**Background**

A maker of towed crop sprayers needs a front-fold spray boom: one that folds forwards along both sides of the tank for the road. Its customers work on 90 ft tramlines and move between fields several times a day. The driver must fold and unfold the boom from the cab.

**Goals**

- Spray 27.4 m wide (± 0.3 m) to suit the tramlines, and 18.3 m (± 0.4 m) on narrower ground.
- Fold to less than 4.0 m wide and 5.0 m long.
- Change working height by at least 1.1 m.
- Raise each side from level to at least 10° up.
- Stay level while the sprayer rolls 4° either way.
- When struck, let a whole side yield at least 6° and its tip at least 45°, forwards or backwards. Both must return without the driver leaving the cab.
- Last 8,000 folds.

**Constraints**

- Volume: 150 booms a year.
- Works cost: €11,000 at most.
- Mass: 1,250 kg at most. Hoses, nozzles and liquid add up to 100 kg.
- The chassis has four forked pivots for M20 bolts, 75 mm wide inside. They stand in two pairs 1,070 mm apart across the machine, one pivot 558 mm above the other. The chassis builder will add other fixings where the boom's designer asks for them.
- The sprayer supplies oil at up to 207 bar, a charged accumulator and 12 V.
- The boom carries road lamps and the switching for five spray sections.
- It lives outdoors in mud, fertiliser and crop chemicals, and is pressure washed.

---

## What the boom has to carry

I size for 1,200 kg: about 1,100 kg of boom without its rests, which stay on the chassis, and 100 kg of plumbing and liquid, or 11.8 kN. As an upper bound, each wing gets half of this, 5.9 kN, at the middle of its 12.3 m length. That is 36 kNm at its root. The true figure is lower, because the centre frame does not hang on the wings and the wings taper.

## Getting 27.4 m into 5 m

| Question | Taken | Rejected, and why |
|---|---|---|
| Sections a side | Three: 3.67, 4.11 and 4.53 m | Two would be 12.3 / 2 = 6.2 m each, over the 5.0 m limit |
| Outer fold | Overhead, above the middle wing | Sideways, at the middle wing's 285 mm pitch, gives 3.62 + 0.57 = 4.19 m, over the 4.0 m limit |
| Levelling | Frame hung on a roll pin | A fixed frame moves the tip 13.8 m × sin 4° = 0.96 m |
| Middle wing held open | Links past dead centre | Oil alone lets the wing drift if a seal leaks |
| Whole side yielding | Double cushion cylinder | A shear bolt must be replaced by hand after each strike |
| Structure | Welded steel | Aluminium saves mass that the limit does not ask for, and costs more |

The outer hinge also gives the narrow spraying width.

## Lifting from the given pivots

Two frames with 1,220 mm arms form a parallelogram with the chassis, so the boom stays upright. They swing from 20.6° above level to 45° below.

The lift cylinders pull. I ask for their chassis pins 175 mm behind and 225 mm above the lower pivots. The lever is then shortest at the top, 165 mm. The load there is 11.8 kN × 1.22 m × cos 20.6° / 0.165 m = 82 kN, against 96 kN from two 63/32 cylinders at 207 bar. A stop tube leaves 293 mm of their 508 mm stroke.

On the road, two hooks hold the lower frame to the chassis, and the wings lie on polyethylene-faced rests. I also ask for catches at the two hooks and seats for the rests.

## Level over rough ground

The centre frame hangs on a 40 mm fore-and-aft pin. Gravity levels it, two dampers steady it, and padded tabs stop it at 5°. At the lowest heights the lift arms have swung past the tabs, and the dampers' own ends stop it, a load they must be chosen for. Wear pads on the mount take the fore-and-aft load.

The dampers have no springs. Coils of about 15 N/mm each would resist roll with 2 × 15 kN/m × (0.76 m)² = 17 kNm per radian, against gravity's 11.8 kN × 0.9 m = 11 kNm at most, and the frame would follow over half of the sprayer's roll. How well the plain dampers calm the swing has to be tested.

Raising both sides 10° lifts the weight by up to 12.3 m / 2 × sin 10° = 1.07 m, which is above the pin. The frame can then tip onto its 5° stops, which drops one tip by 13.8 m × sin 5° = 1.2 m. Raising one side alone draws its weight in by 12.3 m / 2 × (1 − cos 10°) = 0.09 m. That would turn the frame by 5.9 kN × 0.09 m / (11.8 kN × (0.9 m − 1.07 m / 2)) = 0.12 rad, or 7°, so it can meet a stop then too, with the level side down. Before release it needs a roll lock, worked from the cab, for when either side or both are up. The model has none: its place, its holding force and its switching have to be worked out.

Each inner wing tilts on a 30 mm pin. Its cylinder pulls 750 to 790 mm above that pin, which needs at most 47 kN of the 47.9 kN available, even with the upper-bound weight. Leaving out the frame's beams and lower lift arms, over 100 kg, frees about a tenth for friction. The same force in the 75 × 50 × 5 top chord, less its two clamp screw holes, gives 47,000 N / 1,026 mm² = 46 MPa, against 355 MPa at yield; fatigue at the holes and welds is still to be worked out.

## Folding and being hit on one hinge

A hinge post and a breakaway arm share an upright axis. The fold cylinder between them turns the post 90° against two stops, one at each deck of the post's foot, so that neither deck carries the whole pull.

The cushion cylinder ties the arm to the centre frame. Its lever is 233 mm, so 30 mm of stroke lets the wing yield at least 7° each way. The accumulator then pushes it back.

The post's bushes are 945 mm apart, so the wing loads them with 37 kNm / 0.945 m = 39 kN. At 21 mm from its boss, that puts about 130 MPa into the 40 mm upper pin, against 305 MPa at yield for normalised C45. Bouncing must be added to this sum, and the lower pin, which also takes the cushion's pull, needs its own.

## Locking the middle wing

The cylinder drives a 265 mm cranked link and a 120 mm lock link. At dead centre they span 145.0 mm, while the open wing's pins stand 145.2 mm apart. The links therefore snap through against two stop bolts. The lock link's thread sets this.

Folded, the wing rides up a 12 mm ramp onto a catch beam and meets two rubber bumpers.

## A tip that gives way

The outer wing turns on a pin that leans 20°. A spring holds two 45 mm rollers in 39 mm notches. Its 8 mm wire, 34 mm mean diameter and 11 coils give 94 N/mm, and 19 mm of draw gives 1.8 kN. At the rollers' 54 mm radius that holds 1.8 kN × tan 60° × 0.054 m ≈ 170 Nm, before the wing's weight and friction add to it.

## Pivots made for mud

At the lift arms' pivots and most ends of the large cylinders, an M20 bolt clamps a steel sleeve between the lugs, and the eye or its plastic bushes turn on the sleeve. Tightening cannot bind the joint, and the bushes need no grease.

## Pieces at 150 booms a year

This volume does not repay casting patterns or press tools.

| Family | Material | Process | What it asks of the shape |
|---|---|---|---|
| Chords, posts, arms | S355 box tube, 2 to 6 mm walls | Saw, drill | Constant sections, straight mitres |
| Lugs, cheeks, links | S355 plate, mostly 4 to 12 mm | Laser | Few thicknesses, clearance holes |
| Struts, channels | S235 sheet, 3 to 6 mm | Laser, press brake | Inner radius 1.25 thicknesses |
| Tip channel and ears | S355 | Laser, press brake | Inner radius 2.25 thicknesses |
| Bosses | S355 bar | Turn, weld | Main and roll bosses bored in line after welding |
| Main, roll and tilt pins, pivot sleeves | C45, zinc plated | Turn, drill | 0.1 mm under size |
| Wear plates | HDPE | Saw, drill | Screw heads 1.5 mm below the face |
| Tip rollers; notch plate | Hardened 42CrMo4; 450 HB steel | Turn and grind; laser | Plain shapes |
| Wing oil lines | 304 tube, 10 × 1.5 | Saw | Straight runs |

Weldments other than pins are painted, with their bores masked.

I buy the 13 cylinders, dampers, section valves, lamps, bushes, unions, line clamps, rubber bumpers and fasteners. Ten cylinders share one 63/32 size of bore and rod, for the cost aim.

## Building it up

1. Weld and paint the frames, then press in the bushes and screw on the wear plates.
2. Pin the upper lift frame to the mount.
3. Hang the centre frame. Add the dampers and front guides, then the lower lift frame, latch and lift cylinders.
4. Pin on the posts and breakaway arms, then the inner, middle and outer wings. The inner and middle wings already carry their oil lines.
5. Fix the rests to the chassis under the folded wings, bleed the cylinders, and set the stop bolts and lock links.

## Check against the brief

| Target | Verdict |
|---|---|
| 27.4 ± 0.3 m span | Met: 27.57 m |
| 18.3 ± 0.4 m span | Met: about 18.6 m over the folded outer frames |
| Folded under 4.0 × 5.0 m | Met: 3.62 × 4.38 m |
| Height change 1.1 m | Met: 1.22 m × (sin 20.6° + sin 45°) = 1.29 m |
| Tilt, level to 10° | Met: 1.5° below level to 12.8° up |
| Level on 4° of roll | Missed: with the sides level the frame hangs free to 5° each way, but with one or both sides up it can tip onto its stops until it has a roll lock |
| Side yields 6° | Met: at least 7°; return to be tested |
| Tip yields 45° | Met: 100° each way; return to be tested |
| 8,000 folds | To be tested; with 6 mm sides on the breakaway frame instead of 8 mm, the outer hinge's welds are estimated at 11,000 stalled folds |
| 1,250 kg | Met: about 1,140 kg |
| €11,000 | Not shown, to be costed before release; sawn tube, few plate thicknesses and shared cylinder sizes serve it |
| Given chassis pivots | Met: 1,070 and 558 mm apart, with 74.6 mm sleeves for the 75 mm forks |
| Lamps, five sections | Met: one lamp a side, one manifold of five valves |
| Mud, chemicals, washing | Not shown: rust and swelling of the PA6 bushes need tests |

These weak spots stay open:

- **Folding order.** Raise the boom, open the main folds half way, set the middle wings ajar, finish the main folds, then open the rest. With the main fold fully open and the middle wing still shut, that wing would hit the breakaway arm. The driver can do all this from the cab, but needs an interlock for the order, which the model lacks.
- **Local yielding.** In thinner steel, a stalled outer fold cylinder is estimated to pass yield at the outer hinge and in a corner of the breakaway frame's shelf. A middle wing swinging through 90° does so at the inner top chord's end and the post tube's foot. So the breakaway frame's sides are 8 mm thick instead of 6, its shelf 12 instead of 8, the top chord's wall 5 instead of 3 and the post tube's 6 instead of 4. Under the same loads, this takes a quarter or more off each stress. Cracks there could drop a wing on someone, so whether all four places now stay below yield has to be worked out before release.
- **Forced movement.** Driving a middle wing into an obstacle can bend its link post and lock deck. Forcing the latch against loaded hooks can bend its lever. Relief valves have to limit both forces.
- **Catch beam.** Its channel bears an estimated 16 kN a bolt, against 13 kN of tightening. The folded wing's load must be added and checked.
- **Drag link.** Only 6.9 mm of metal surrounds its bossed hole. It still needs a stress sum for a stalled fold.
- **Latch.** About 3 in 100 may need fitting by hand, until its tolerances are tightened.
- **Plain details.** The dampers and latch cylinder rock on bolts without sleeves, the section valves' bolts are only plated, and the tip has no swing stop. Sleeves, stainless bolts and a stop past 100° are still to come.

design.py (build123d, millimetres) builds the pieces and their assembly, and ends with product, the parts list, where each made piece names the folder of its shop programs. Part 1 of 4:

FILE: design.py
"""Front-fold sprayer boom of 27.4 m span, folded onto its rests. x points forward, y to the left.

Every piece is symmetric about its own x-z plane, so the right side is the left side's pieces in mirrored places.
The chassis, hoses, valve block and nozzles belong to the sprayer.
"""
from collections import namedtuple
from functools import cache
from math import acos, atan2, cos, degrees, pi, radians, sin, sqrt, tan

from build123d import *


# ---- Stock: box tube as width, depth, wall; plate thicknesses; plays
BEAM, POST, FRONT_POST = (100, 75, 5), (75, 75, 4), (75, 40, 3)
HEAVY_POST, HEAVY_CHORD = (75, 75, 6), (75, 50, 5)  # where the middle wing twists the boom as it swings
UPPER_ARM, CROSS_TUBE, SQUARE, SMALL = (50, 75, 4), (100, 75, 4), (50, 50, 3), (30, 30, 2)
LOW_CHORD, TOP_CHORD, ROOT_TUBE, STUB = (50, 75, 3), (75, 50, 3), (75, 140, 4), (40, 50, 3)
MID_CHORD, TOP_TUBE, TIP_CHORD, REST_STRUT = (75, 75, 3), (40, 40, 2.5), (75, 50, 2), (75, 90, 4)
SHEET, THIN, PLATE, PAD = 4, 6, 8, 10
BEND, HARD_BEND = 1.25, 2.25  # inner bend radius of S235 and of S355, in thicknesses
PLAY, SEAT, SLIP, PRESS = 0.5, 0.2, 0.1, 0.1  # round a bolt; round a welded boss; off a running pin; on a pressed bush
FORK, WIDE_FORK, LINK_FORK, SLOT = 75, 100, 36, 60  # between the lugs of a pivot
SUNK = 1.5  # screw heads below a wear plate's face

# ---- Centre frame and mount; z counts from the top of the frame
TOP = 1268  # above the lowest point of the folded boom
FRAME_H, BEAM_Y, PIN_Y = 1150, 1410, 1356
FRONT_POST_Y, POST_X, POST_Y = 1177, -12.5, 728
MAIN_PIN, MAIN_PINS, BOSS, HUB, PIN_BOSS, SHORT_BOSS = 40, (145, 270), 56, 95, 95, 35
ROLL_Z, ROLL, CROSS_BOLT_X = -114, 5, -72
FLOOR_Z = BEAM[1] - FRAME_H  # top of the lower beam
MOUNT_TOP, MOUNT_LOW, MOUNT_END = ROLL_Z - BOSS / 2, -735, -935
DAMPER_IN, DAMPER_OUT, DAMPER_FORK = Vector(0, 30, -926), Vector(0, 318, -1020), 25
GUIDE_Z, GUIDE_BAR_Z, GUIDE_PAD_Y, GUIDE_PAD, GUIDE_SCREWS = -812, -862, 713, (130, 50), (-42, 42)
GUIDE_FOOT, GUIDE_BOLTS = 12, ((3, 8), (-73, 8))  # the front guide's foot; its rear bolt stands over the guide bar
GUIDE_X, GUIDE_END = POST[1] / 2 + PLAY + PAD, GUIDE_PAD_Y + GUIDE_PAD[0] / 2  # behind a pad, from the inner post; the guide bar's end
ROLL_TAB, ROLL_LEAN, ROLL_BAR = Vector(174, 0, -875), 56, Vector(-92, 0, 8)  # the roll stop's upper screw; its bar, along the struts from there
ROLL_STRUTS, ROLL_STRUT_T = {30: -45, 150: ROLL_BAR.X}, 12  # each strut's width, and where it ends
ROLL_STRUT_Z = ROLL_BAR.Z - (TOP_TUBE[1] + ROLL_STRUT_T) / 2
ROLL_PAD, ROLL_SCREWS = (-80, 30, 40), (-50, 0)  # the pad's ends and its width
VALVE_X, VALVE_PITCH, VALVE_BOLTS = -64, 80, [(x, y) for x in (-38, 38) for y in (-200, 200)]
RAIL_Y, RAIL_Z, RAIL_GAP, RAIL_SPACERS = 1300, -1120, 20, (-1000, 0, 1000)

# ---- Lift; a lift frame's x runs from its rear pivot to the chassis
LIFT_X, UPPER_Z, LOWER_Z, ARM_Y, ARM_L = 12, -327, -885, 535, 1220
LIFT_SLOPE, LIFT_UP, LIFT_DOWN = 15.6, 5, 45  # the arms as they stand; the cylinders' pistons end their travel both ways
ARM_BOSS, ARM_BOSS_L, ARM_NOSE, ARM_CHAMFER, LOWER_H, LIFT_LUG = 40, 71, 45, 22, 110, 20
CHEEK_Y = ARM_Y + FORK / 2 + PLATE  # outer face of the mount
GUIDE_REACH = GUIDE_END - CHEEK_Y - GUIDE_FOOT
UPPER_CROSS, LOWER_CROSS, LATCH_X, LATCH_SLOPE, STUB_D, STUB_L = 405, 345, 452, 47, 70, 50
LIFT_EYE, LIFT_BASE = Vector(253, ARM_Y, 103), Vector(991, ARM_Y, 170)  # the chassis' pin gives the cylinder its lever
HOOK_Y, HOOK_T = ARM_Y + LIFT_LUG / 2 + PLATE + STUB_L + PLAY, 10
CROSSBAR_X, HOOK_BOLTS = -133, [(x, z) for x in (-180, -87) for z in (-22, 22)]
LATCH_EYE, LEVER_EYE, LATCH_LIFT = Vector(360, 0, 126), Vector(-175, 0, 195), 5.9

# ---- Hinge post and breakaway arm, about the main pin
TILT_X, TILT_Z, TILT_PIN, EAR_Y, TILT_BOSS = 120, -978, 30, 102.5, 50
HEAD_Z, TILT_BASE = -123, Vector(211, 0, -189)
FOLD_EYE, FOLD_BASE = Vector(-23, 141, TILT_Z), Vector(-305, -448, TILT_Z)
CUSHION_EYE, CUSHION_BASE = Vector(-125, -245, TILT_Z), Vector(143, 665 - PIN_Y, TILT_Z)
DECK_R, MAIN_FOLD, CUSHION, POST_SUNK = 51, 90, 30, 4  # a cushion piston's stroke; the top boss in the head plate
FOOT_T, FOOT_NOSE, FOOT_WEBS = 12, 86, (50, 74)  # the post's foot is a box of two decks and two webs
ARM_WEB, ARM_RIB, RIB_TAB = Pos(2, -48) * Rot(0, 0, 242), Pos(-99, -104) * Rot(0, 0, 58), 40
LAMP, LAMP_Z, STRAP_Z, STRAP_H, STRAP_BOLTS = (55, 140, 250), -465, (-100, 100), 57, (-12, 12)

# ---- Inner wing, from the tilt pin
TILT, TILT_OVER = 11.3, 1.5  # as it stands; its travel past that and past level
INNER_L, INNER_LOW, INNER_TOP = 3626, -167, 438
LOW_CHORD_Y = TOP_CHORD[0] / 2 + SHEET + LOW_CHORD[0] / 2
ROOT, ROOT_SLOPE, TILT_EYE, TILT_BOLT_Y = Vector(85, 0, -7), 42, Vector(785, 0, 748), -28
INNER_CHORD, INNER_BRACE = (836, -6.65), (917, -13.85)  # height at x = 0 and slope: top chord's underside, diagonal's top
ROOT_PLATE, ROOT_TONGUE = 12, 160
CHORD_START, BRACE_START, BRACE_LAP, GUSSET_LAP = 815, 886, 24, 22
INNER_STRUTS = [795 + 810 * k for k in range(4)] + [3490]
LINE_D, LINE_WALL, LINE_SPAN, TWINS = 10, 1.5, (825, 3195), (-18.5, 18.5)  # two twin clamps stand side by side
LINE_CLAMP, LINE_PITCH, CLAMP_COVER = (36, 30, 13), 20, (34, 30, 3)  # DIN 3015-3, size 1: one half, its seats, its cover plate
LINE_Z, LINE_STAGGER, UNION_SEAT, UNION_L = LINE_CLAMP[2] + PLAY, 70, 15, 21  # raised and staggered, so that each union's nut can be turned
CLAMPS = {1: (960, 2400, 2570, 3115), -1: (960, 1590, 2400, 3115)}  # left, right
LOOP_AT, LOOP_H = Vector(3570, TOP_CHORD[0] / 2 + SHEET, 130), 85  # a hose loop
CATCH_X, CATCH_BOLTS, CATCH_H, CATCH_NOSE, CATCH_W = 418, (0, 105), 59, 412, 52
CATCH_PACKER, CATCH_BRIDGE = (30, 20), 12  # the packer's width and thickness; the bridge's thickness
CATCH_PAD, CATCH_RAMP = (240, 455, 36, 15), (42, 12)  # the pad's ends, width and thickness; its ramp lifts the sagging middle wing
CATCH_SCREWS, CATCH_JACK = (262, 352), 402  # into the packer; the screw that props the pad's end
BUMPER_Y, BUMPER_Z, BUMPER_SLOT = 22, 78, 56  # two bumpers, level with the middle chord; their plate's slot

# ---- Middle hinge and its links, in the inner wing's coordinates
HINGE, MIDDLE_Y, MIDDLE_FOLD = Vector(3665, 171, 0), 285, 180
HINGE_PIN, HINGE_BOSS, HINGE_L, HINGE_GAP, FLAG_L, FLAG_TURN = 25, 38, 48, 52, 45, -105
KNUCKLE_L, KNUCKLE_GAP, LIP = 64, 68, 62  # LIP: how far the end plates' bent lips reach
GROOVE_D, GROOVE_W, GROOVE_Z = 23.9, 1.3, 4.5  # for a circlip DIN 471, 25 x 1.2; its far flank, from the pin's end
HINGE_PIN_L, LINK_PIN_L = KNUCKLE_GAP + PAD + 2 * THIN + PLAY + GROOVE_Z, HINGE_GAP + 3 * THIN + 1
CLEVIS_L, CLEVIS = HINGE_L + 0.4, (25 - SLIP, 32, 4, 18)  # shank, head and its height, tapped hole
HINGE_Z, END_Z = (INNER_LOW + KNUCKLE_GAP / 2, INNER_TOP - KNUCKLE_GAP / 2), (INNER_LOW + INNER_TOP) / 2
END_W, MIDDLE_END, STOP_Y, STOP_SET, STOP_BLOCK = 184, (228, 429), 385, 32, 20  # the stop bolts stand STOP_SET inside the lips
MIDDLE_H = HINGE_Z[1] - HINGE_Z[0] + KNUCKLE_L  # over the middle end plate's lips
END_WEB, END_WEB_Z = 80, -95  # stiffens the middle wing's end plate
STOP_GAP = 2 * (HINGE.X - INNER_L - THIN)
LINK_Z, LINK_REACH, LINK_L, LINK_ELBOW = 503, 36.5, 265, Vector(132, 57)
LINK_PIN = Vector(INNER_L - STUB[1] / 2, LINK_REACH - TOP_CHORD[0] / 2 - SHEET, LINK_Z)
LOCK_PIN = Vector(LINK_PIN.X, MIDDLE_Y + SLOT / 2 - LINK_REACH, LINK_Z)
LOCK_L = 120  # set by its thread, so that the links snap over centre against the stop bolts
LOCK_BARREL, LOCK_EYE, LOCK_STUD, LOCK_THREAD = (30, 74), 36, 76, 50  # diameter and reach; diameter; reach and its M20 thread
MIDDLE_BASE = Vector(3035, 88, LINK_Z)
LINK_FLAG, LOCK_FLAG = -155, 10  # which way the pins' flags point
DECK_Z, DECK_L, DECK_RAMP, RAMP_L = END_Z + MIDDLE_H / 2, 80, 42, 64  # the lock post's deck: level with the lip, then sloping to the top tubes

# ---- Middle wing, from its end plate toward its tip; y points inboard
MIDDLE_L, MID_CHORD_Y, TOP_TUBE_Y = 4029, -32.5, (SLOT + TOP_TUBE[0]) / 2
MIDDLE_LOW, MIDDLE_TOP, MIDDLE_BRACE = (-158, -0.5), (358, -4.85), (338, -7.15)  # undersides; the diagonal's axis
MIDDLE_STRUTS, STRUT_T = [798 + 808 * k for k in range(4)], 3
OUTER_HINGE, OUTER_PIN, TIP_W, TIP_STOPS, TIP_STOP_Z = Vector(4073, 0, 81), 20, 178, (-50, 50), -90
OUTER_BASE, ROCKER_PIN, ROCKER_L, DRAG_L = Vector(3380, 0, 48), Vector(3988, 0, -4), 175, 162
EAR_HOLES, EAR_JOG, EAR_TAIL, EAR_BOSS = 34, (-52, -74), -133, 12  # the ear's two holes let it serve on either side
EAR_FACE = TIP_W / 2 + THIN + PLATE  # an ear's outer face
OUTER_PIN_L = 2 * EAR_FACE + THIN + EAR_BOSS
CRADLE_X, CRADLE_SLOPE, CRADLE_W, CRADLE_PAD, CRADLE_SCREWS = 2915, 40, 56, (-26, 70), (-24, 24)  # CRADLE_X: along the folded outer wing
MIDDLE_LINE, MIDDLE_LINES, MIDDLE_CLAMPS, LINE_DROP = 2100, (1215, 1065), (1400, 2520, 2935), 22  # length, starts; under the outer top tube
LINE_Y = -SLOT / 2 - PLATE - LINE_Z

# ---- Outer wing, from the outer hinge; the breakaway, along its leaning pin
OUTER_FOLD, DRAG_PIN, FRAME_W, FRAME_WEB, SHELF_Z = 174.3, Vector(77, 0, 15), 156, 24, 39
FRAME_HUB, DRAG_BOSS_L, DRAG_FORK = 32, 44, 48
FRAME_SIDE, SHELF_T = 8, 12  # thicknesses, for the push of a stalled fold cylinder
LEAN_AT, LEAN, TIP_SWING = Vector(208, 0, 39), 20, 100
EYE_Z, TIP_POST_X, TIP_POST_Z, ROLLER_Z = 16, 60, (10, 188), 218
ROLLER, ROLLER_W, NOTCH, CAM_BOLTS, SPACER_L = 45, 16, 39, [(x, y) for x in (-58, 58) for y in (-62, 62)], 75
ROLLER_Y = TIP_CHORD[0] / 2 + PLATE + ROLLER_W / 2 + SEAT
CAM_Z = ROLLER_Z + sqrt(ROLLER**2 - NOTCH**2) / 2
CAM_T, CAM_LIFT = 12, 12  # the notch plate; room for the rollers to ride out of it
SPRING_D, SPRING_WIRE, SPRING_COILS, SPRING_FREE, SPRING_L = 42, 8, 11, 159, 140
SPRING_Z, SEAT_TOP = TIP_POST_Z[1] - SPRING_L, CAM_Z + CAM_T + PAD
LEAN_D, LEAN_SLEEVE, LEAN_THREAD = 24, 32, 50  # the pin, the sleeve on it, and the length of its M20 thread
LEAN_PIN = -19, SEAT_TOP - 3, SEAT_TOP + SPACER_L + 30  # head end, shoulder, tip
TIP_Z, TIP_JOINT, OUTER_L, TIP_BRACE_Z, TIP_BRACE_SLOPE = 235, 2890, 4530, 5, 2.3
BLOCK, BLOCK_Z, BLOCK_BOLTS = (2852, 3046), 37, ((2916, 235), (2990, 235), (3025, 195))
EXTENSION, PACKING = (70, 50, 2), (30, 2.5, 10.5)  # it drops freely between the block's sides, and washers take up the play

# ---- Rests, in the centre frame's coordinates
REST_X, LEG_Y, LEG_L, REST_END, REST_TURN, REST_PAD = 2764, 1004, 304, 1722, 29, (60, 12)
UPRIGHT_Y, UPRIGHT_L, LEAN_IN, GUIDE_L = 1250, 530, 35, 240
BED_SCREWS, UPRIGHT_SCREWS, LEAD_SCREWS, LIP_SCREWS = (-190, 0, 190), (-180, 160), (0, 65), (-22, 22)

# ---- Cylinders. An end is outside diameter, width, hole, slot; no width means a hole through the base
Ram = namedtuple("Ram", "bore rod barrel stroke closed start front base eye")
BAR, BASE, EYE = 207, (0, 0, 25.1, 0), (40, 73, 25.1, 0)
RAMS = {
    "Lift": Ram(63, 32, 73, 293.2, 725.5, -28, 630, BASE, (50, 48, 25.1, 22)),
    "Latch": Ram(38, 16, 48, 16, 208.6, 32, 158, (26, 24, 8.2, 9), (26, 24, 8.2, 9)),
    "Cushion": Ram(63, 32, 73, CUSHION, ((CUSHION_EYE - CUSHION_BASE).length - CUSHION) / 2, 0, 165, None, EYE),  # each half
    "Fold": Ram(63, 32, 73, 203, 453, -28, 345, BASE, EYE),
    "Tilt": Ram(63, 32, 73, 203, 515, -28, 345, BASE, EYE),
    "Middle": Ram(63, 32, 73, 203, 456.4, -28, 345, BASE, (40, 35, 25.1, 0)),  # right out, it stops the links past centre
    "Outer": Ram(50, 25, 58, 203, 455, -24, 335, BASE, (42, 35, 25.1, 13)),
    "Damper": Ram(28, 12, 36, 136, 237, 22, 190, (28, 24, 12.2, 0), (28, 24, 12.2, 0)),
}
LIFT_STROKE = 508  # before its stop tube

# ---- Standard parts
HEX = {6: (10, 4, 5.2, 7), 8: (13, 5.3, 6.8, 9.2), 10: (16, 6.4, 8.4, 11.4), 12: (18, 7.5, 10.8, 14.4),
       20: (30, 12.5, 18, 24)}  # across flats, head, nut, nut with its insert
END_WASHER, WASHERS = (30, 1.5, 6.4), {12: (24, 2.5, 13), 24: (44, 4, 25)}  # outside, thickness, bore
BUSHES = {20: (23, 21.5, 30, 1.5), 25: (28, 21.5, 35, 1.5), 30: (34, 26, 42, 2), 40: (44, 30, 52, 2)}  # seat, length, flange
LONG_BUSH = 25  # in the outer hinge, which takes the fold cylinder's whole push
CIRCLIP = 1.2, 3, 4.4, 4, 4.2, 2  # thickness, back, a lug's height and width, gap, plier holes
BUMPER = "rubber foot with stud 40 x 25, M8 x 23, 72 kg"
BUMPER_D, BUMPER_TIP, BUMPER_H, BUMPER_DISC, BUMPER_STUD = 40, 33.6, 25, 2, 23

X, Y, Z, SIDES = Vector(1, 0, 0), Vector(0, 1, 0), Vector(0, 0, 1), (1, -1)
FLAT, CROSS, FORE, UPRIGHT, FLIP, ABOUT = Rot(-90, 0, 0), Rot(0, 0, 90), Rot(0, 90, 0), Rot(0, -90, 0), Rot(180, 0, 0), Rot(0, 0, 180)
ON_BASE = (Align.CENTER, Align.CENTER, Align.MIN)
PAINT, ZINC = "#dfe2e4 paint", "zinc steel"
PIECES = {}


# ======== Geometry
def at(x=0, y=0, z=0, rise=0):
    return Pos(x, y, z) * Rot(0, -rise, 0)


def polar(length, angle):
    return Vector(length * cos(radians(angle)), length * sin(radians(angle)))


def height(line, x):
    return line[0] + x * tan(radians(line[1]))


def run(line, x):
    return x / cos(radians(line[1]))


def heading(a, b):
    return degrees(atan2((b - a).Y, (b - a).X))


def side_view(point):
    return Vector(point.X, point.Z)


def seen(place, x, z):
    return tuple(side_view((place * Pos(x, 0, z)).position))[:2]


def opening(a, reach, b, link):
    """The heading from a of an arm of this reach whose end is tied to b by a link."""
    span = (b - a).length
    return heading(a, b) + degrees(acos((reach**2 + span**2 - link**2) / (2 * reach * span)))


LEANING = at(*LEAN_AT, LEAN)
MIDDLE_ROUTE = at(0, LINE_Y, *MIDDLE_TOP) * Pos(0, 0, -LINE_DROP) * FLAT * FLIP
REST_Z = TILT_Z + height((INNER_LOW / cos(radians(TILT)), TILT), REST_X - REST_PAD[0] / 2 - TILT_X) - REST_PAD[1] - 0.3
ROLL_STOP = at(*ROLL_TAB, ROLL_LEAN)
ROLL_PAD_DEPTH = ROLL_Z - seen(ROLL_STOP, ROLL_PAD[0], -ROLL_PAD[2] / 2)[1]  # of the pad's lowest corner, which meets the lower arm first
ROLL_TAB_Y = (ARM_Y - LIFT_LUG / 2 - PLATE - ROLL_PAD_DEPTH * sin(radians(ROLL))) / cos(radians(ROLL)) - 2 * PAD


def top_of_tubes(x):
    return height(MIDDLE_TOP, x) + run(MIDDLE_TOP, TOP_TUBE[1])


def top_of_chord(x):
    return height(MIDDLE_LOW, x) + run(MIDDLE_LOW, MID_CHORD[1])


# ======== Features that many pieces share
def outline(*corners):
    """Drawn tight round corners (x, z) and lobes (x, z, radius), anticlockwise; a negative radius is a hollow."""
    lobes = [(Vector(x, z), sum(r)) for x, z, *r in corners]
    runs = []
    for (a, ra), (b, rb) in zip(lobes, lobes[1:] + lobes[:1]):
        out = polar(1, heading(a, b) - degrees(acos((ra - rb) / (b - a).length)))
        runs.append((a + out * ra, b + out * rb))
    with BuildSketch() as sketch:
        with BuildLine():
            for (start, end), (following, _) in zip(runs, runs[1:] + runs[:1]):
                Line(start, end)
                if (following - end).length > 0.001:
                    TangentArc(end, following, tangent=end - start)
        make_face()
    return sketch.sketch


def rounded(x0, z0, x1, z1, r=5):
    return outline((x0 + r, z0 + r, r), (x1 - r, z0 + r, r), (x1 - r, z1 - r, r), (x0 + r, z1 - r, r))


def plate(shape, t, holes=(), windows=()):
    """A flat piece in the x-z plane; holes are (x, z, diameter)."""
    with BuildPart() as part:
        with BuildSketch(Plane.XZ):
            add(shape)
            for window in windows:
                add(window, mode=Mode.SUBTRACT)
            for x, z, d in holes:
                with Locations((x, z)):
                    Circle(d / 2, mode=Mode.SUBTRACT)
        extrude(amount=t / 2, both=True)
    return part.part


def drilled(blank, holes):
    """Holes are (place, diameter, depth to each side of the place along its z)."""
    with BuildPart() as part:
        add(blank)
        for place, d, depth in holes:
            with Locations(place):
                Cylinder(d / 2, 2 * depth, mode=Mode.SUBTRACT)
    return part.part


def tube(section, length, start=0, end=0):
    """Box tube along x, with its ends mitred about y."""
    w, h, wall = section
    with BuildPart() as part:
        with BuildSketch(Plane.YZ.offset(-h)):
            RectangleRounded(w, h, 2 * wall)
            RectangleRounded(w - 2 * wall, h - 2 * wall, wall, mode=Mode.SUBTRACT)
        extrude(amount=length + 2 * h)
        split(bisect_by=Plane.YZ.rotated((0, start, 0)))
        split(bisect_by=Plane(Pos(length, 0, 0) * Rot(0, 90 + end, 0)), keep=Keep.BOTTOM)
    return part.part


def formed(points, t, width, bend=BEND):
    """A strip bent along these points of its middle, in the x-z plane."""
    with BuildPart() as part:
        with BuildSketch(Plane.XZ):
            with BuildLine(mode=Mode.PRIVATE) as middle:
                FilletPolyline(*points, radius=(bend + 0.5) * t)
            for side in (Side.LEFT, Side.RIGHT):
                make_face(middle.wire().offset_2d(t / 2, side=side).edges())
        extrude(amount=width / 2, both=True)
    return part.part

def channel(flank, inside, t, web, windows=(), bend=BEND):
    """A channel along z, its back at x = 0. The flanges have the outline flank; the back stands only between the heights in web."""
    box = flank.bounding_box()
    limits = [box.min.Y - 1, *web, box.max.Y + 1]
    with BuildPart() as part:
        with BuildSketch(Plane.XY.offset(limits[0])):
            add(rounded(0, -inside / 2 - t, 2 * box.max.X, inside / 2 + t, (bend + 1) * t))
            add(rounded(t, -inside / 2, 2 * box.max.X - t, inside / 2, bend * t), mode=Mode.SUBTRACT)
        extrude(amount=limits[-1] - limits[0])
        add(plate(flank, 2 * inside), mode=Mode.INTERSECT)
        for low, high in zip(limits[::2], limits[1::2]):
            with Locations((0, 0, low)):
                Box(2 * (bend + 1.5) * t, 2 * inside, high - low, align=ON_BASE, mode=Mode.SUBTRACT)
        for window in windows:
            add(CROSS * plate(window, 2 * t), mode=Mode.SUBTRACT)
    return part.part


def turned(d, length, bore=0, edge=0):
    """A boss, sleeve or pin along z, about its middle."""
    with BuildPart() as part:
        Cylinder(d / 2, length)
        if bore:
            Hole(bore / 2)
        if edge:
            chamfer(part.edges().filter_by(GeomType.CIRCLE), edge)
    return part.part


def ring(d, h, bore):
    with BuildPart() as part:
        Cylinder(d / 2, h, align=ON_BASE)
        Hole(bore / 2)
    return part.part


def coped(d, reach, boss, bore=0):
    """A round bar along x, whose end is hollowed to sit on an upright boss at the origin."""
    with BuildPart() as part:
        with Locations(FORE):
            Cylinder(d / 2, reach, align=ON_BASE)
            if bore:
                Hole(bore / 2)
        chamfer(part.edges().group_by(Axis.X)[-1], 1)
        Cylinder(boss / 2, 2 * d, mode=Mode.SUBTRACT)
    return part.part


def countersunk(blank, t, screws):
    with BuildPart() as part:
        add(blank)
        with Locations(*[(x, 0, t) for x in screws]):
            CounterSinkHole(3.3, 6.72 + SUNK, counter_sink_angle=90)
    return part.part

def wear_plate(length, width, t, screws):
    return countersunk(Box(length, width, t, align=ON_BASE), t, screws)


def hexagon(d, h):
    with BuildPart() as part:
        with BuildSketch():
            RegularPolygon(HEX[d][0] / 2, 6, major_radius=False)
        extrude(amount=h)
    return part.part


def piece(entry):
    """Names a piece after its function and sizes, builds it once and enters it in the parts list."""
    def register(make):
        @cache
        def build(*size):
            words = make.__name__.split("_")[1:]
            words = [*size, *words] if size and isinstance(size[0], str) else [*words, "x".join(map(str, size))]
            part = make(*size)
            part.label = " ".join(words).strip().capitalize()
            PIECES[part.label] = entry(part.label, *size)
            return part
        return build
    return register


def made(material, finish, **more):
    return piece(lambda name, *size: {"folder": name.lower().replace(" ", "_"), "material": material, "finish": finish, **more})


def threaded_m20(male, start, end):
    return made("structural steel S355", PAINT, threads=[{"male": male, "d": 20, "pitch": 2.5, "from": [start, 0, 0], "to": [end, 0, 0]}])


def bought(name, **more):
    return piece(lambda _, *size: {"bought": name(*size) if callable(name) else name.format(*size), **more})


painted, bent = made("structural steel S355", PAINT), made("mild steel S235", PAINT)
plated, plastic = made("steel C45", ZINC), made("HDPE", "white plastic")
weldable, stainless = made("structural steel S355", ZINC), made("stainless steel 304", "stainless steel")


# ======== Centre frame
@painted
def make_beam():
    ends = [Pos(BEAM_Y + s * PIN_Y, 0, 0) for s in SIDES]
    return drilled(tube(BEAM, 2 * BEAM_Y), [(p, BOSS + SEAT, 40) for p in ends] + [(p * FLAT, 25, 55) for p in ends])


@painted
def make_front_post():
    return tube(FRONT_POST, FRAME_H)


@painted
def make_post_cap():
    return plate(outline((30, -68), (96, -45), (96, 45), (30, 68)), SHEET)


@painted
def make_inner_post():
    return tube(POST, FRAME_H - 2 * BEAM[1])


@painted
def make_pin_boss():
    return drilled(turned(BOSS, PIN_BOSS, MAIN_PIN + 0.2, 1), [(FORE, 10.5, BOSS)])


@painted
def make_roll_gusset():
    return plate(outline((-435, 74, 18), (0, 0, 35), (435, 74, 18)), PLATE, [(0, 0, BOSS + SEAT)])


@painted
def make_plain_boss():
    return turned(BOSS, SHORT_BOSS, MAIN_PIN + 0.2, 1)


@painted
def make_pinned_boss():
    return drilled(make_plain_boss(), [(Pos(0, 0, CROSS_BOLT_X + (BEAM[0] + SHORT_BOSS) / 2) * FORE, 10.5, BOSS)])


@painted
def make_cushion_lug():
    """Its fork is welded round the inner post."""
    x, y = CUSHION_BASE.X, CUSHION_BASE.Y + PIN_Y
    shape = outline((4, POST_Y - 56), (x, y, 28), (115, POST_Y + 42, -60), (36, POST_Y + 48, 8), (4, POST_Y + 56))
    post = Pos(POST_X, POST_Y) * RectangleRounded(POST[1] + SEAT, POST[0] + SEAT, 2 * POST[2])
    return plate(shape, PLATE, [(x, y, 20 + PLAY)], [post])


@painted
def make_damper_lug():
    top = DAMPER_OUT.Z - FLOOR_Z
    return plate(outline((-35, 0), (35, 0), (0, top, 18)), THIN, [(0, top, 12 + PLAY)])


@painted
def make_stop_strut(width):
    """Leans forward from the face of the lower beam, and carries the stop bar."""
    def foot(z):
        return (BEAM[0] / 2 - ROLL_TAB.X) / cos(radians(ROLL_LEAN)) + (z + ROLL_STRUT_Z) * tan(radians(ROLL_LEAN)), z

    return plate(outline(foot(-ROLL_STRUT_T / 2), (ROLL_STRUTS[width], -ROLL_STRUT_T / 2), (ROLL_STRUTS[width], ROLL_STRUT_T / 2), foot(ROLL_STRUT_T / 2)), width)


@painted
def make_stop_bar():
    return tube(TOP_TUBE, 2 * ROLL_TAB_Y)


@painted
def make_stop_tab():
    _, top, width = ROLL_PAD
    return plate(rounded(ROLL_BAR.X - 30, -width / 2 - 4, top, width / 2 + 4, 3), PAD, [(x, 0, 6.6) for x in ROLL_SCREWS])


@plastic
def make_stop_pad():
    """Meets the inside of the lower lift arm, and so ends the roll."""
    low, top, width = ROLL_PAD
    return countersunk(plate(outline((low, 0), (top, 0), (top, PAD), (low, PAD)), width), PAD, ROLL_SCREWS)


@painted
def make_nozzle_rail():
    return tube(TOP_TUBE, 2 * RAIL_Y)


@painted
def make_rail_block():
    return plate(outline((-30, -15), (30, -15), (30, 15), (-30, 15)), RAIL_GAP)


@painted
def make_spacer():
    return tube(TOP_TUBE, SLOT)


def staple(tall, x=(POST[0] - SHEET - PLATE) / 2):
    z = tall - SHEET / 2
    return formed([(-x, 0), (-x, z), (x, z), (x, 0)], SHEET, 25)


@bent
def make_strap():
    """Carries a lamp."""
    return drilled(staple(STRAP_H, HEAVY_POST[0] / 2 - 2 * HEAVY_POST[2]), [(Pos(b, 0, STRAP_H - SHEET / 2), 6.6, SHEET) for b in STRAP_BOLTS])


@bent
def make_hose_loop():
    return staple(LOOP_H)


@plated
def make_roll_pin():
    return drilled(turned(MAIN_PIN - SLIP, BEAM[0] + 2 * SHORT_BOSS + 4, edge=2), [(Pos(0, 0, CROSS_BOLT_X) * FORE, 10.5, MAIN_PIN)])


@plated
def make_main_pin(length):
    return drilled(turned(MAIN_PIN - SLIP, length, edge=2), [(Pos(0, 0, (length - PIN_BOSS) / 2) * FORE, 10.5, MAIN_PIN)])


# ======== Mount
@painted
def make_mount_beam():
    return tube(POST, 2 * (CHEEK_Y - PLATE))


@painted
def make_mount_sill():
    return tube(POST, 2 * (CHEEK_Y - FORK - 2 * PLATE))


@painted
def make_outer_cheek():
    """The guide bar passes through its ear."""
    x, z, (w, h, wall) = POST_X - GUIDE_X - UPPER_ARM[0] / 2, GUIDE_BAR_Z, UPPER_ARM
    shape = outline((x - 25, z - 48, 15), (34, MOUNT_END + 30, 30), (64, -260), (40, MOUNT_TOP - 2, 8), (-42, MOUNT_TOP - 2, 8), (-75, z + 98, -25), (x - 25, z + 56, 15))
    holes = [(LIFT_X, k, 20 + PLAY) for k in (UPPER_Z, LOWER_Z)] + [(POST_X + b, GUIDE_Z + k, 11) for b, k in GUIDE_BOLTS]
    return plate(shape, PLATE, holes, [Pos(x, z) * RectangleRounded(w + 2 * SEAT, h + 2 * SEAT, 2 * wall)])


@painted
def make_inner_cheek():
    top = MOUNT_TOP - POST[1]
    shape = outline((-25, MOUNT_END + 15, 15), (36, MOUNT_END + 30, 30), (36, top - 30, 30), (-40, top))
    return plate(shape, PLATE, [(LIFT_X, z, 20 + PLAY) for z in (UPPER_Z, LOWER_Z)] + [(LIFT_X, -430, 11), (LIFT_X, -555, 11), (-15, -715, 11)])


@painted
def make_corner_gusset():
    return plate(outline((0, 0), (-98, 0), (0, -160)), THIN, [(-26, -94, 11)])


@painted
def make_front_plate():
    shape = outline((0, 0, 34), (-205, -85, 18), (-172, -124, -20), (-132, -228, 20), (132, -228, 20), (172, -124, -20), (205, -85, 18))
    block = [(y, z, 11) for y in (-98, 53) for z in (-140, -225)]  # for the sprayer's valve block
    return plate(shape, PLATE, [(0, 0, BOSS + SEAT), *block])


@painted
def make_hub_gusset():
    return plate(outline((0, 0, 34), (-190, -75, 15), (190, -75, 15)), PLATE, [(0, 0, BOSS + SEAT)])


@painted
def make_hub():
    return turned(BOSS, HUB, BUSHES[MAIN_PIN][0], 1)


@painted
def make_damper_bracket():
    top, (y, z) = MOUNT_LOW - POST[1], (DAMPER_IN.Y, DAMPER_IN.Z)
    return plate(outline((-60, top), (-y, z, 19), (y, z, 19), (60, top)), THIN, [(s * y, z, 12 + PLAY) for s in SIDES])


@painted
def make_valve_tray():
    return plate(rounded(-120, -220, 25, 220, 10), PLATE, [(VALVE_X + x, y, 8) for x, y in VALVE_BOLTS])


@painted
def make_guide():  # keeps the rolling frame from swinging forward
    z = GUIDE_PAD[1] / 2
    return plate(outline((-GUIDE_REACH, -z), (0, -z), (0, z), (-GUIDE_REACH, z)), PLATE, [(k - GUIDE_PAD[0] / 2, 0, 6) for k in GUIDE_SCREWS])


@painted
def make_guide_rib():
    return plate(outline((-44, 0), (74, 0), (92, 40), (GUIDE_X + 16, GUIDE_REACH), (GUIDE_X, GUIDE_REACH), (GUIDE_X, 26), (-44, 8)), PLATE)


@painted
def make_guide_bar():  # the weight of the folded wings presses the frame back onto it
    taps = [(Pos(GUIDE_END + s * GUIDE_PAD_Y + y, -UPPER_ARM[0] / 2, 0) * FLAT, 6, THIN) for s in SIDES for y in GUIDE_SCREWS]
    return drilled(tube(UPPER_ARM, 2 * GUIDE_END), taps)


@painted
def make_guide_foot():
    """Its tail reaches over the guide bar."""
    z = GUIDE_PAD[1] / 2 + 5
    return plate(outline((-38, -z, 8), (68, -z, 8), (68, z, 8), (-84, z, 8), (-84, -2, 8), (-56, -20, -10)), GUIDE_FOOT, [(*p, 11) for p in GUIDE_BOLTS])


@painted
def make_guide_cap():
    return plate(outline((-28, -44), (32, -56), (32, 56), (-28, 44)), THIN)


@plastic
def make_guide_pad():
    return wear_plate(*GUIDE_PAD, PAD, GUIDE_SCREWS)


# ======== Lift frames and latch
@painted
def make_upper_arm():
    x, z, c = ARM_L + 2 * ARM_NOSE, UPPER_ARM[1] / 2, ARM_CHAMFER
    with BuildPart() as arm:
        add(tube(UPPER_ARM, x))
        add(plate(outline((0, c - z), (c, -z), (x - c, -z), (x, c - z), (x, z - c), (x - c, z), (c, z), (0, z - c)), 60), mode=Mode.INTERSECT)
        with Locations(*[Pos(ARM_NOSE + k * ARM_L, 0, 0) * FLAT for k in (0, 1)]):
            Hole((ARM_BOSS + SEAT) / 2)
    return arm.part


@painted
def make_upper_cross_tube():
    return tube(CROSS_TUBE, 2 * ARM_Y - UPPER_ARM[0])


@painted
def make_arm_boss():
    return turned(ARM_BOSS, ARM_BOSS_L, BUSHES[25][0])


@painted
def make_lower_arm_plate():
    return plate(outline((0, 0, LOWER_H / 2), (ARM_L, 0, LOWER_H / 2)), PLATE, [(x, 0, ARM_BOSS + SEAT) for x in (0, ARM_L)])


@painted
def make_arm_strip(length):
    return plate(outline((0, 0), (length, 0), (length, PLATE), (0, PLATE)), LIFT_LUG)


@painted
def make_lift_lug():
    x, z = LIFT_EYE.X, LIFT_EYE.Z
    shape = outline((40, 25), (305, 25), (305, LOWER_H / 2), (x, z, 30), (40, LOWER_H / 2 + 8))
    return plate(shape, LIFT_LUG, [(x, z, 25.3)])


@painted
def make_lower_cross_tube():
    return tube(CROSS_TUBE, 2 * (ARM_Y - PLATE) - LIFT_LUG)


@painted
def make_latch_stub():
    with BuildPart() as stub:
        Cylinder(STUB_D / 2, STUB_L, align=ON_BASE)
        Cylinder(12.5, STUB_L + HOOK_T + 2, align=ON_BASE)
        chamfer(stub.edges().group_by(Axis.Z)[-1], 1)
    return stub.part


@painted
def make_latch_lug():
    x, z, base = LATCH_EYE.X, LATCH_EYE.Z, CROSS_TUBE[1] / 2
    return plate(outline((x - 44, base), (x + 30, base), (x + 30, z - 8, 10), (x, z, 14), (x - 7, z - 28, -8)), PLATE, [(x, z, 8 + PLAY)])


@painted
def make_hook():  # its catch is on the chassis
    shape = outline((-195, -30, 10), (540, -30), (555, -6, -8), (640, -6, -8), (640, -38), (660, -38), (695, 20, 15), (-195, 30, 10))
    return plate(shape, HOOK_T, [(0, 0, 25.4)] + [(x, z, 13) for x, z in HOOK_BOLTS])


@painted
def make_crossbar():
    return tube(SQUARE, 2 * (HOOK_Y - PLATE))


@painted
def make_crossbar_flange():
    return plate(rounded(-203, -40, -64, 40, 10), PLATE, [(x, z, 13) for x, z in HOOK_BOLTS])


@painted
def make_latch_lever():  # welded to the crossbar
    x, z = LEVER_EYE.X, LEVER_EYE.Z
    return plate(outline((CROSSBAR_X - 25, SQUARE[1] / 2), (CROSSBAR_X + 6, SQUARE[1] / 2), (x, z, 15)), PLATE, [(x, z, 8 + PLAY)])


# ======== Hinge post and breakaway arm
@painted
def make_post_tube():
    return tube(HEAVY_POST, HEAD_Z - TILT_Z - WIDE_FORK / 2 - FOOT_T - PLATE)


@painted
def make_post_head():
    return plate(rounded(-43, -50, 206, 50), PLATE, [(0, 0, BOSS + SEAT)])


@painted
def make_post_boss():
    return turned(BOSS, SHORT_BOSS, BUSHES[MAIN_PIN][0], 1)


@painted
def make_post_cheek():
    x, z, top = TILT_BASE.X, TILT_BASE.Z, HEAD_Z - PLATE
    return plate(outline((4, top), (30, -308, 26), (x, z, 42), (195, top)), PLATE, [(x, z, 20 + PLAY)])


@painted
def make_post_deck():
    x, y = FOLD_EYE.X, FOLD_EYE.Y
    shape = outline((0, 0, DECK_R), (20, -EAR_Y), (FOOT_NOSE, -EAR_Y), (FOOT_NOSE, EAR_Y), (15, EAR_Y), (x, y, DECK_R + x))
    return plate(shape, FOOT_T, [(0, 0, BOSS + SEAT), (x, y, 20 + PLAY)])


@painted
def make_post_web():
    """Its round corners vent and drain the foot."""
    return plate(rounded(-EAR_Y, -WIDE_FORK / 2, EAR_Y, WIDE_FORK / 2, 4), PLATE)


@painted
def make_post_ear():
    x, z = FOOT_NOSE + 2, WIDE_FORK / 2 + FOOT_T + 6
    return plate(outline((24, -z), (x, -z), (TILT_X, 0, 44), (x, z), (24, z)), PAD, [(TILT_X, 0, TILT_BOSS + SEAT)])


@painted
def make_tilt_boss():
    return turned(TILT_BOSS, TILT_BOSS, BUSHES[TILT_PIN][0], 1)


@painted
def make_breakaway_plate():
    pins = [(p.X, p.Y) for p in (FOLD_BASE, CUSHION_EYE)]
    shape = outline((0, 0, 40), (-95, -8, -35), (-202, -76, 24), (-330, -392, 15), (*pins[0], 30), (-128, -287, -10), (*pins[1], 30))
    windows = [outline((-203, -166, 21), (-173, -173, 21)), ARM_RIB * Rectangle(RIB_TAB + 2 * SEAT, PLATE + 2 * SEAT)]
    return plate(shape, PLATE, [(0, 0, BOSS + SEAT), (-285, -408, 30)] + [(*p, 20 + PLAY) for p in pins], windows)


@painted
def make_breakaway_web():
    return plate(rounded(0, -FORK / 2, 194, FORK / 2, 4), PLATE)


@painted
def make_breakaway_rib():
    """Its tabs set the two plates in line."""
    return plate(Rectangle(RIB_TAB + 16, FORK) + Rectangle(RIB_TAB, FORK + 2 * PLATE), PLATE)


@painted
def make_fold_stop():  # one meets each deck of the post
    return plate(outline((-186, -DECK_R), (-154, -109), (-122, -DECK_R)), 12)


# ======== Inner wing
BAYS = [0] + [run(INNER_BRACE, x - BRACE_START) + 2 - BRACE_LAP for x in INNER_STRUTS[1:]]  # along the diagonal


def root_underside(x):
    return ROOT.Z + height((-ROOT_TUBE[1] / 2 / cos(radians(ROOT_SLOPE)), ROOT_SLOPE), x - ROOT.X)


@painted
def make_lower_chord():
    return tube(LOW_CHORD, INNER_L)


@painted
def make_top_chord():
    taps = [(Pos(run(INNER_CHORD, x - CHORD_START), y, TOP_CHORD[1] / 2), 6, 8) for x in {*CLAMPS[1], *CLAMPS[-1]} for y in TWINS]
    return drilled(tube(HEAVY_CHORD, run(INNER_CHORD, INNER_L - CHORD_START), 0, INNER_CHORD[1]), taps)


@painted
def make_root_tube():
    length = (height(INNER_CHORD, ROOT.X) - ROOT.Z) * cos(radians(INNER_CHORD[1])) / sin(radians(ROOT_SLOPE - INNER_CHORD[1]))
    return tube(ROOT_TUBE, length, 0, ROOT_SLOPE - INNER_CHORD[1] - 90)


@painted
def make_root_plate():
    """Its tongue runs down between the lower chords."""
    y, tongue = LOW_CHORD_Y + LOW_CHORD[0] / 2 - PLATE - 2 * LOW_CHORD[2], LOW_CHORD_Y - LOW_CHORD[0] / 2
    return plate(rounded(-y, -102, y, 80, 4) + rounded(-tongue, -ROOT_TONGUE, tongue, 0, 4), ROOT_PLATE)


@painted
def make_root_ear():
    low, foot = INNER_LOW + LOW_CHORD[1], at(*ROOT, ROOT_SLOPE)
    return plate(outline((0, 0, 36), (0, low), (172, low), seen(foot, 6, 84)), PLATE, [(0, 0, TILT_BOSS + SEAT)])


@painted
def make_pin_tube():
    return drilled(turned(TILT_BOSS, 2 * (EAR_Y - 2.5), TILT_PIN + 0.2, 1), [(Pos(0, 0, TILT_BOLT_Y) * FLAT, 10.5, TILT_BOSS)])


@plated
def make_tilt_pin():
    return drilled(turned(TILT_PIN - SLIP, 2 * (EAR_Y + TILT_BOSS + 4), edge=2), [(Pos(0, 0, TILT_BOLT_Y) * FLAT, 10.5, TILT_PIN)])


@painted
def make_tilt_lug():
    x, z = TILT_EYE.X, TILT_EYE.Z
    return plate(outline((x, z, 30), (x + 10, z - 85, 12), (x + 75, z + 10, 20)), PLATE, [(x, z, 20 + PLAY)])


@bent
def make_inner_strut(number):
    """Stands between the lower chords; its flanges lap the top chord or the root tube."""
    x = INNER_STRUTS[number - 1]
    top = min(height(INNER_CHORD, x), root_underside(x - (BEND + 1.5) * SHEET)) - INNER_LOW
    return channel(outline((0, 0), (38, 0), (38, top + 22), (0, top + 22)), TOP_CHORD[0], SHEET, (0, top))


@bent
def make_inner_diagonal(bay):  # one length to a bay
    """Its flanges lap the struts, and meet those of the next length there."""
    start = (height(INNER_BRACE, 0) - root_underside(0)) / (tan(radians(ROOT_SLOPE)) - tan(radians(INNER_BRACE[1])))
    length, lap = BAYS[bay] - BAYS[bay - 1], BRACE_LAP if bay > 1 else run(INNER_BRACE, start - BRACE_START)
    return channel(outline((0, 0), (26, 0), (26, length), (0, length)), TOP_CHORD[0] + 2 * SHEET, STRUT_T, (lap, length - BRACE_LAP))

@painted
def make_end_gusset():
    x = INNER_STRUTS[-1]
    return plate(outline((x, INNER_LOW), (INNER_L, INNER_LOW), *[(k, height(INNER_CHORD, k) + GUSSET_LAP) for k in (INNER_L, x)]), SHEET)


@bent
def make_inner_end_plate():
    """Lies along z. Its two bent lips run on as the hinge's outer lugs."""
    x, y = HINGE.X - INNER_L, END_W / 2
    lip = outline((0, -y), (LIP - 30, 30 - y, 30), (x, HINGE.Y, LIP - x), (0, y))
    blank = channel(lip, INNER_TOP - INNER_LOW, THIN, (-y, y), [outline((-136, 0, 36), (136, 0, 36))])
    return drilled(blank, [(Pos(x, 0, HINGE.Y) * FLAT, HINGE_PIN + 0.3, INNER_TOP)])


def flag_tap(turn):
    return *tuple(polar(FLAG_L, turn))[:2], 8


END_FACE = -STOP_GAP / 2  # an end plate's face, from the hinge

@painted
def make_hinge_deck():
    """Ties a lip back to its chord."""
    y, ear = TOP_CHORD[0] / 2 + SHEET, INNER_L + (BEND + 1.5) * THIN
    return plate(outline((INNER_STRUTS[-1] + 4, y), (INNER_L, y), (INNER_L, END_W / 2 + 2), (ear, END_W / 2 + 2), (ear, 152)), THIN)


@painted
def make_inner_hinge_lug():
    y = END_W / 2 - HINGE.Y
    return plate(outline((0, 0, 24), (END_FACE, y), (END_FACE, y - 60), (END_FACE + 20, y - 60)), PAD, [(0, 0, HINGE_PIN + 0.3), flag_tap(FLAG_TURN)])


@painted
def make_link_post():
    return tube(STUB, 190)


@painted
def make_post_packer():  # ties the link post to the top chord
    low, top = ([(x, height(INNER_CHORD, x) + up) for x in (INNER_L - STUB[1], INNER_L)] for up in (GUSSET_LAP, TOP_CHORD[1]))
    return plate(outline(*low, *top[::-1]), SHEET)


@painted
def make_link_cap():
    shape = outline((0, 0, 24), (-50, -16, 14), (-56, -66, 26), (-4, -100, 6), (34, -96, 6), (36, -30, 6))
    return plate(shape, THIN, [(0, 0, HINGE_PIN + 0.3), flag_tap(LINK_FLAG)])


@painted
def make_link_deck():
    return plate(outline((0, 0, 24), (-22, -LINK_REACH), (22, -LINK_REACH)), THIN, [(0, 0, HINGE_PIN + 0.3)])


@painted
def make_cylinder_pad():
    return plate(rounded(-130, -FORK / 2 - PLATE - 6, 40, FORK / 2 + PLATE + 6), PLATE)


@painted
def make_cylinder_lug():
    y = TOP_CHORD[0] / 2 + PLATE - MIDDLE_BASE.Y
    return plate(outline((0, 0, 28), (-125, y + 12), (-125, y), (35, y)), PLATE, [(0, 0, 20 + PLAY)])


def line_tube(length):
    with BuildPart() as line:
        with BuildSketch(Plane.YZ):
            Circle(LINE_D / 2)
            Circle(LINE_D / 2 - LINE_WALL, mode=Mode.SUBTRACT)
        extrude(amount=length)
    return line.part


@stainless
def make_oil_line():
    return line_tube(LINE_SPAN[1] - LINE_SPAN[0])


@stainless
def make_middle_oil_line():
    """Feeds the outer fold cylinder."""
    return line_tube(MIDDLE_LINE)


@bent
def make_catch_beam():
    """Clamped under the inner wing; the folded middle wing lies on it. Its flanges fall away to a round nose."""
    tail, start, end = -END_W / 2, CATCH_BOLTS[0] - 18, CATCH_NOSE - 24
    flank = outline((0, tail), (CATCH_H, tail), (CATCH_H, 235), (35, 265), (35, 335), (13, end), (0, end))
    with BuildPart() as beam:
        add(channel(flank, CATCH_W, SHEET, (start, end)))
        add(Pos(SHEET / 2, 0, 0) * CROSS * plate(outline((-20, end), (20, end), (0, CATCH_NOSE + 18, 20)), SHEET))
    return drilled(beam.part, [(Pos(0, 0, CATCH_JACK) * FORE, 6, SHEET)])


@painted
def make_catch_bridge():
    """Closes the beam under the chords, and takes the clamp's bolts."""
    return plate(rounded(CATCH_BOLTS[0] - 18, -CATCH_W / 2, CATCH_BOLTS[1] + 45, CATCH_W / 2, 3), CATCH_BRIDGE, [(x, 0, 10) for x in CATCH_BOLTS])


@painted
def make_catch_packer():
    (width, t), start, end = CATCH_PACKER, CATCH_SCREWS[0] - 16, CATCH_SCREWS[1] + 16
    return drilled(plate(outline((start, 0), (end, 0), (end, t), (start, t)), width), [(Pos(x, 0, 0), 6, t) for x in CATCH_SCREWS])


@painted
def make_bumper_plate():  # straddles the catch beam
    y, slot = BUMPER_Y + BUMPER_D / 2 + 2, CATCH_W / 2 + SHEET + SEAT
    shape = rounded(-y, 10, y, BUMPER_Z + BUMPER_D / 2 + 2) - rounded(-slot, 0, slot, BUMPER_SLOT, 2)
    return plate(shape, PLATE, [(s * BUMPER_Y, BUMPER_Z, 8 + PLAY) for s in SIDES])


@bent
def make_catch_clamp():
    start, end = -END_W / 2, CATCH_BOLTS[1] + 16
    blank = channel(outline((0, start), (13, start), (30, start + 8), (30, end - 24), (13, end), (0, end)), 38, SHEET, (start, end))
    return drilled(blank, [(Pos(0, 0, z) * FORE, 11, SHEET) for z in CATCH_BOLTS])


@plastic
def make_catch_pad():
    (start, end, width, t), (ramp, drop) = CATCH_PAD, CATCH_RAMP
    return countersunk(plate(outline((start, 0), (end, 0), (end, t - drop), (end - ramp, t), (start, t)), width), t, (*CATCH_SCREWS, CATCH_JACK))


# ======== Middle wing and its links
@bent
def make_middle_end_plate():
    """Lies along z. Its two bent lips run on to the knuckles."""
    (near, far), x = MIDDLE_END, HINGE.X - INNER_L
    lip = outline((0, HINGE.Y + 6), (LIP, HINGE.Y + 6), (LIP - 28, far - 28, 28), (0, far)) - Pos(x, HINGE.Y) * Circle((HINGE_BOSS + SEAT) / 2)
    return channel(lip, MIDDLE_H - 2 * THIN, THIN, (near, far))


@painted
def make_stop_block():
    low = BEND * THIN - STOP_SET
    return plate(outline((-36, low), (36, low), (12, 14, 8), (-12, 14, 8)), STOP_BLOCK, [(0, 0, 20)])


@painted
def make_end_web():
    return plate(outline((0, END_WEB_Z), (END_WEB, END_WEB_Z + 25), under_tubes(END_WEB), under_tubes(0)), SHEET)


@painted
def make_middle_hinge_lug():
    y = MIDDLE_END[0] - HINGE.Y
    shape = outline((-HINGE_BOSS / 2 - 4, 6), (HINGE_BOSS / 2 + 4, 6), (END_FACE + 16, y + 60), (END_FACE, y + 60), (END_FACE, y))
    return plate(shape, PLATE, [(0, 0, HINGE_BOSS + SEAT)])


@painted
def make_knuckle():
    return turned(HINGE_BOSS, KNUCKLE_L, BUSHES[HINGE_PIN][0])


@painted
def make_hinge_boss():
    return turned(HINGE_BOSS, HINGE_L, BUSHES[HINGE_PIN][0])


@weldable
def make_hinge_pin():
    with BuildPart() as pin:
        add(turned(HINGE_PIN - SLIP, HINGE_PIN_L, edge=1.5))
        with Locations((0, 0, GROOVE_Z - GROOVE_W - HINGE_PIN_L / 2)):
            add(ring(HINGE_PIN, GROOVE_W, GROOVE_D), mode=Mode.SUBTRACT)
    return pin.part


@weldable
def make_link_pin():
    return turned(HINGE_PIN - SLIP, LINK_PIN_L, edge=1.5)


@weldable
def make_flag(pin):
    return plate(outline((0, 0, pin / 2 + 7), (FLAG_L, 0, 11)), THIN, [(0, 0, pin + 0.2), (FLAG_L, 0, 9)])


@painted
def make_middle_chord():
    return tube(MID_CHORD, run(MIDDLE_LOW, MIDDLE_L), MIDDLE_LOW[1], MIDDLE_LOW[1])


@painted
def make_top_tube():
    return tube(TOP_TUBE, run(MIDDLE_TOP, MIDDLE_L), MIDDLE_TOP[1], MIDDLE_TOP[1])


@painted
def make_middle_diagonal():
    return tube(SMALL, run(MIDDLE_BRACE, MIDDLE_STRUTS[-1]), MIDDLE_BRACE[1], MIDDLE_BRACE[1])


@bent
def make_middle_strut(number):
    """The diagonal passes through all but the last. It lies on the sills of their windows, with 2 of play across and above."""
    x, half = MIDDLE_STRUTS[number - 1], SMALL[0] / 2 + 1
    low, top, z = top_of_chord(x), height(MIDDLE_TOP, x + (BEND + 1.5) * STRUT_T), height(MIDDLE_BRACE, x + STRUT_T / 2)
    windows = [rounded(-half, z - half + 0.6, half, z + half + 1.4, 2)] * (number < len(MIDDLE_STRUTS))
    notch = MID_CHORD_Y - LINE_Y + LINE_D / 2 + 2
    windows += [rounded(-notch, top - LINE_DROP - LINE_PITCH, notch, top + 10)] * (x > min(MIDDLE_LINES))  # for the oil lines
    return channel(outline((0, low), (30, low), (30, top + 18), (0, top + 18)), MID_CHORD[0], STRUT_T, (low, top), windows)


@painted
def make_clamp_tab():
    return plate(rounded(-LINE_CLAMP[1] / 2, -LINE_CLAMP[0] / 2, LINE_CLAMP[1] / 2, LINE_DROP, 2), PLATE, [(0, 0, 6)])


DECK_BEND = at(DECK_L, 0, DECK_Z - THIN / 2, -DECK_RAMP)


@bent
def make_lock_deck():
    """Reaches in to the bend of the end plate's lip, and is welded along it."""
    radius = (BEND + 1) * THIN
    return formed([(sqrt(radius**2 - (radius - THIN) ** 2) - radius, DECK_Z - THIN / 2), seen(DECK_BEND, 0, 0), seen(DECK_BEND, RAMP_L, 0)], THIN, SLOT + 2 * (TOP_TUBE[0] + THIN))


@painted
def make_deck_cheek():
    top, toe = DECK_Z - THIN, seen(DECK_BEND, RAMP_L, -THIN / 2)
    bend = DECK_L - (BEND + 0.5) * THIN * tan(radians(DECK_RAMP / 2)), top - BEND * THIN, BEND * THIN
    return plate(outline((0, top_of_tubes(0) - 14), (toe[0], top_of_tubes(toe[0]) - 14), toe, bend, (0, top)), THIN)


@painted
def make_lock_post():
    return tube(STUB, LINK_Z + HINGE_GAP / 2 - DECK_Z)


@painted
def make_lock_seat():
    return turned(HINGE_BOSS, LINK_Z - HINGE_GAP / 2 - DECK_Z, HINGE_PIN + 0.3)


@painted
def make_lock_cap():
    y = LINK_REACH + STUB[0] + 3
    return plate(outline((0, 0, 24), (*flag_tap(LOCK_FLAG)[:2], 12), (24, y - 4, 4), (-24, y - 4, 4)), THIN, [(0, 0, HINGE_PIN + 0.3), flag_tap(LOCK_FLAG)])


def link_holes():
    return [(p.X, p.Z, 20 + PLAY) for p in (OUTER_BASE, ROCKER_PIN)]


def under_tubes(x, drop=0):
    return x, height(MIDDLE_TOP, x) - drop
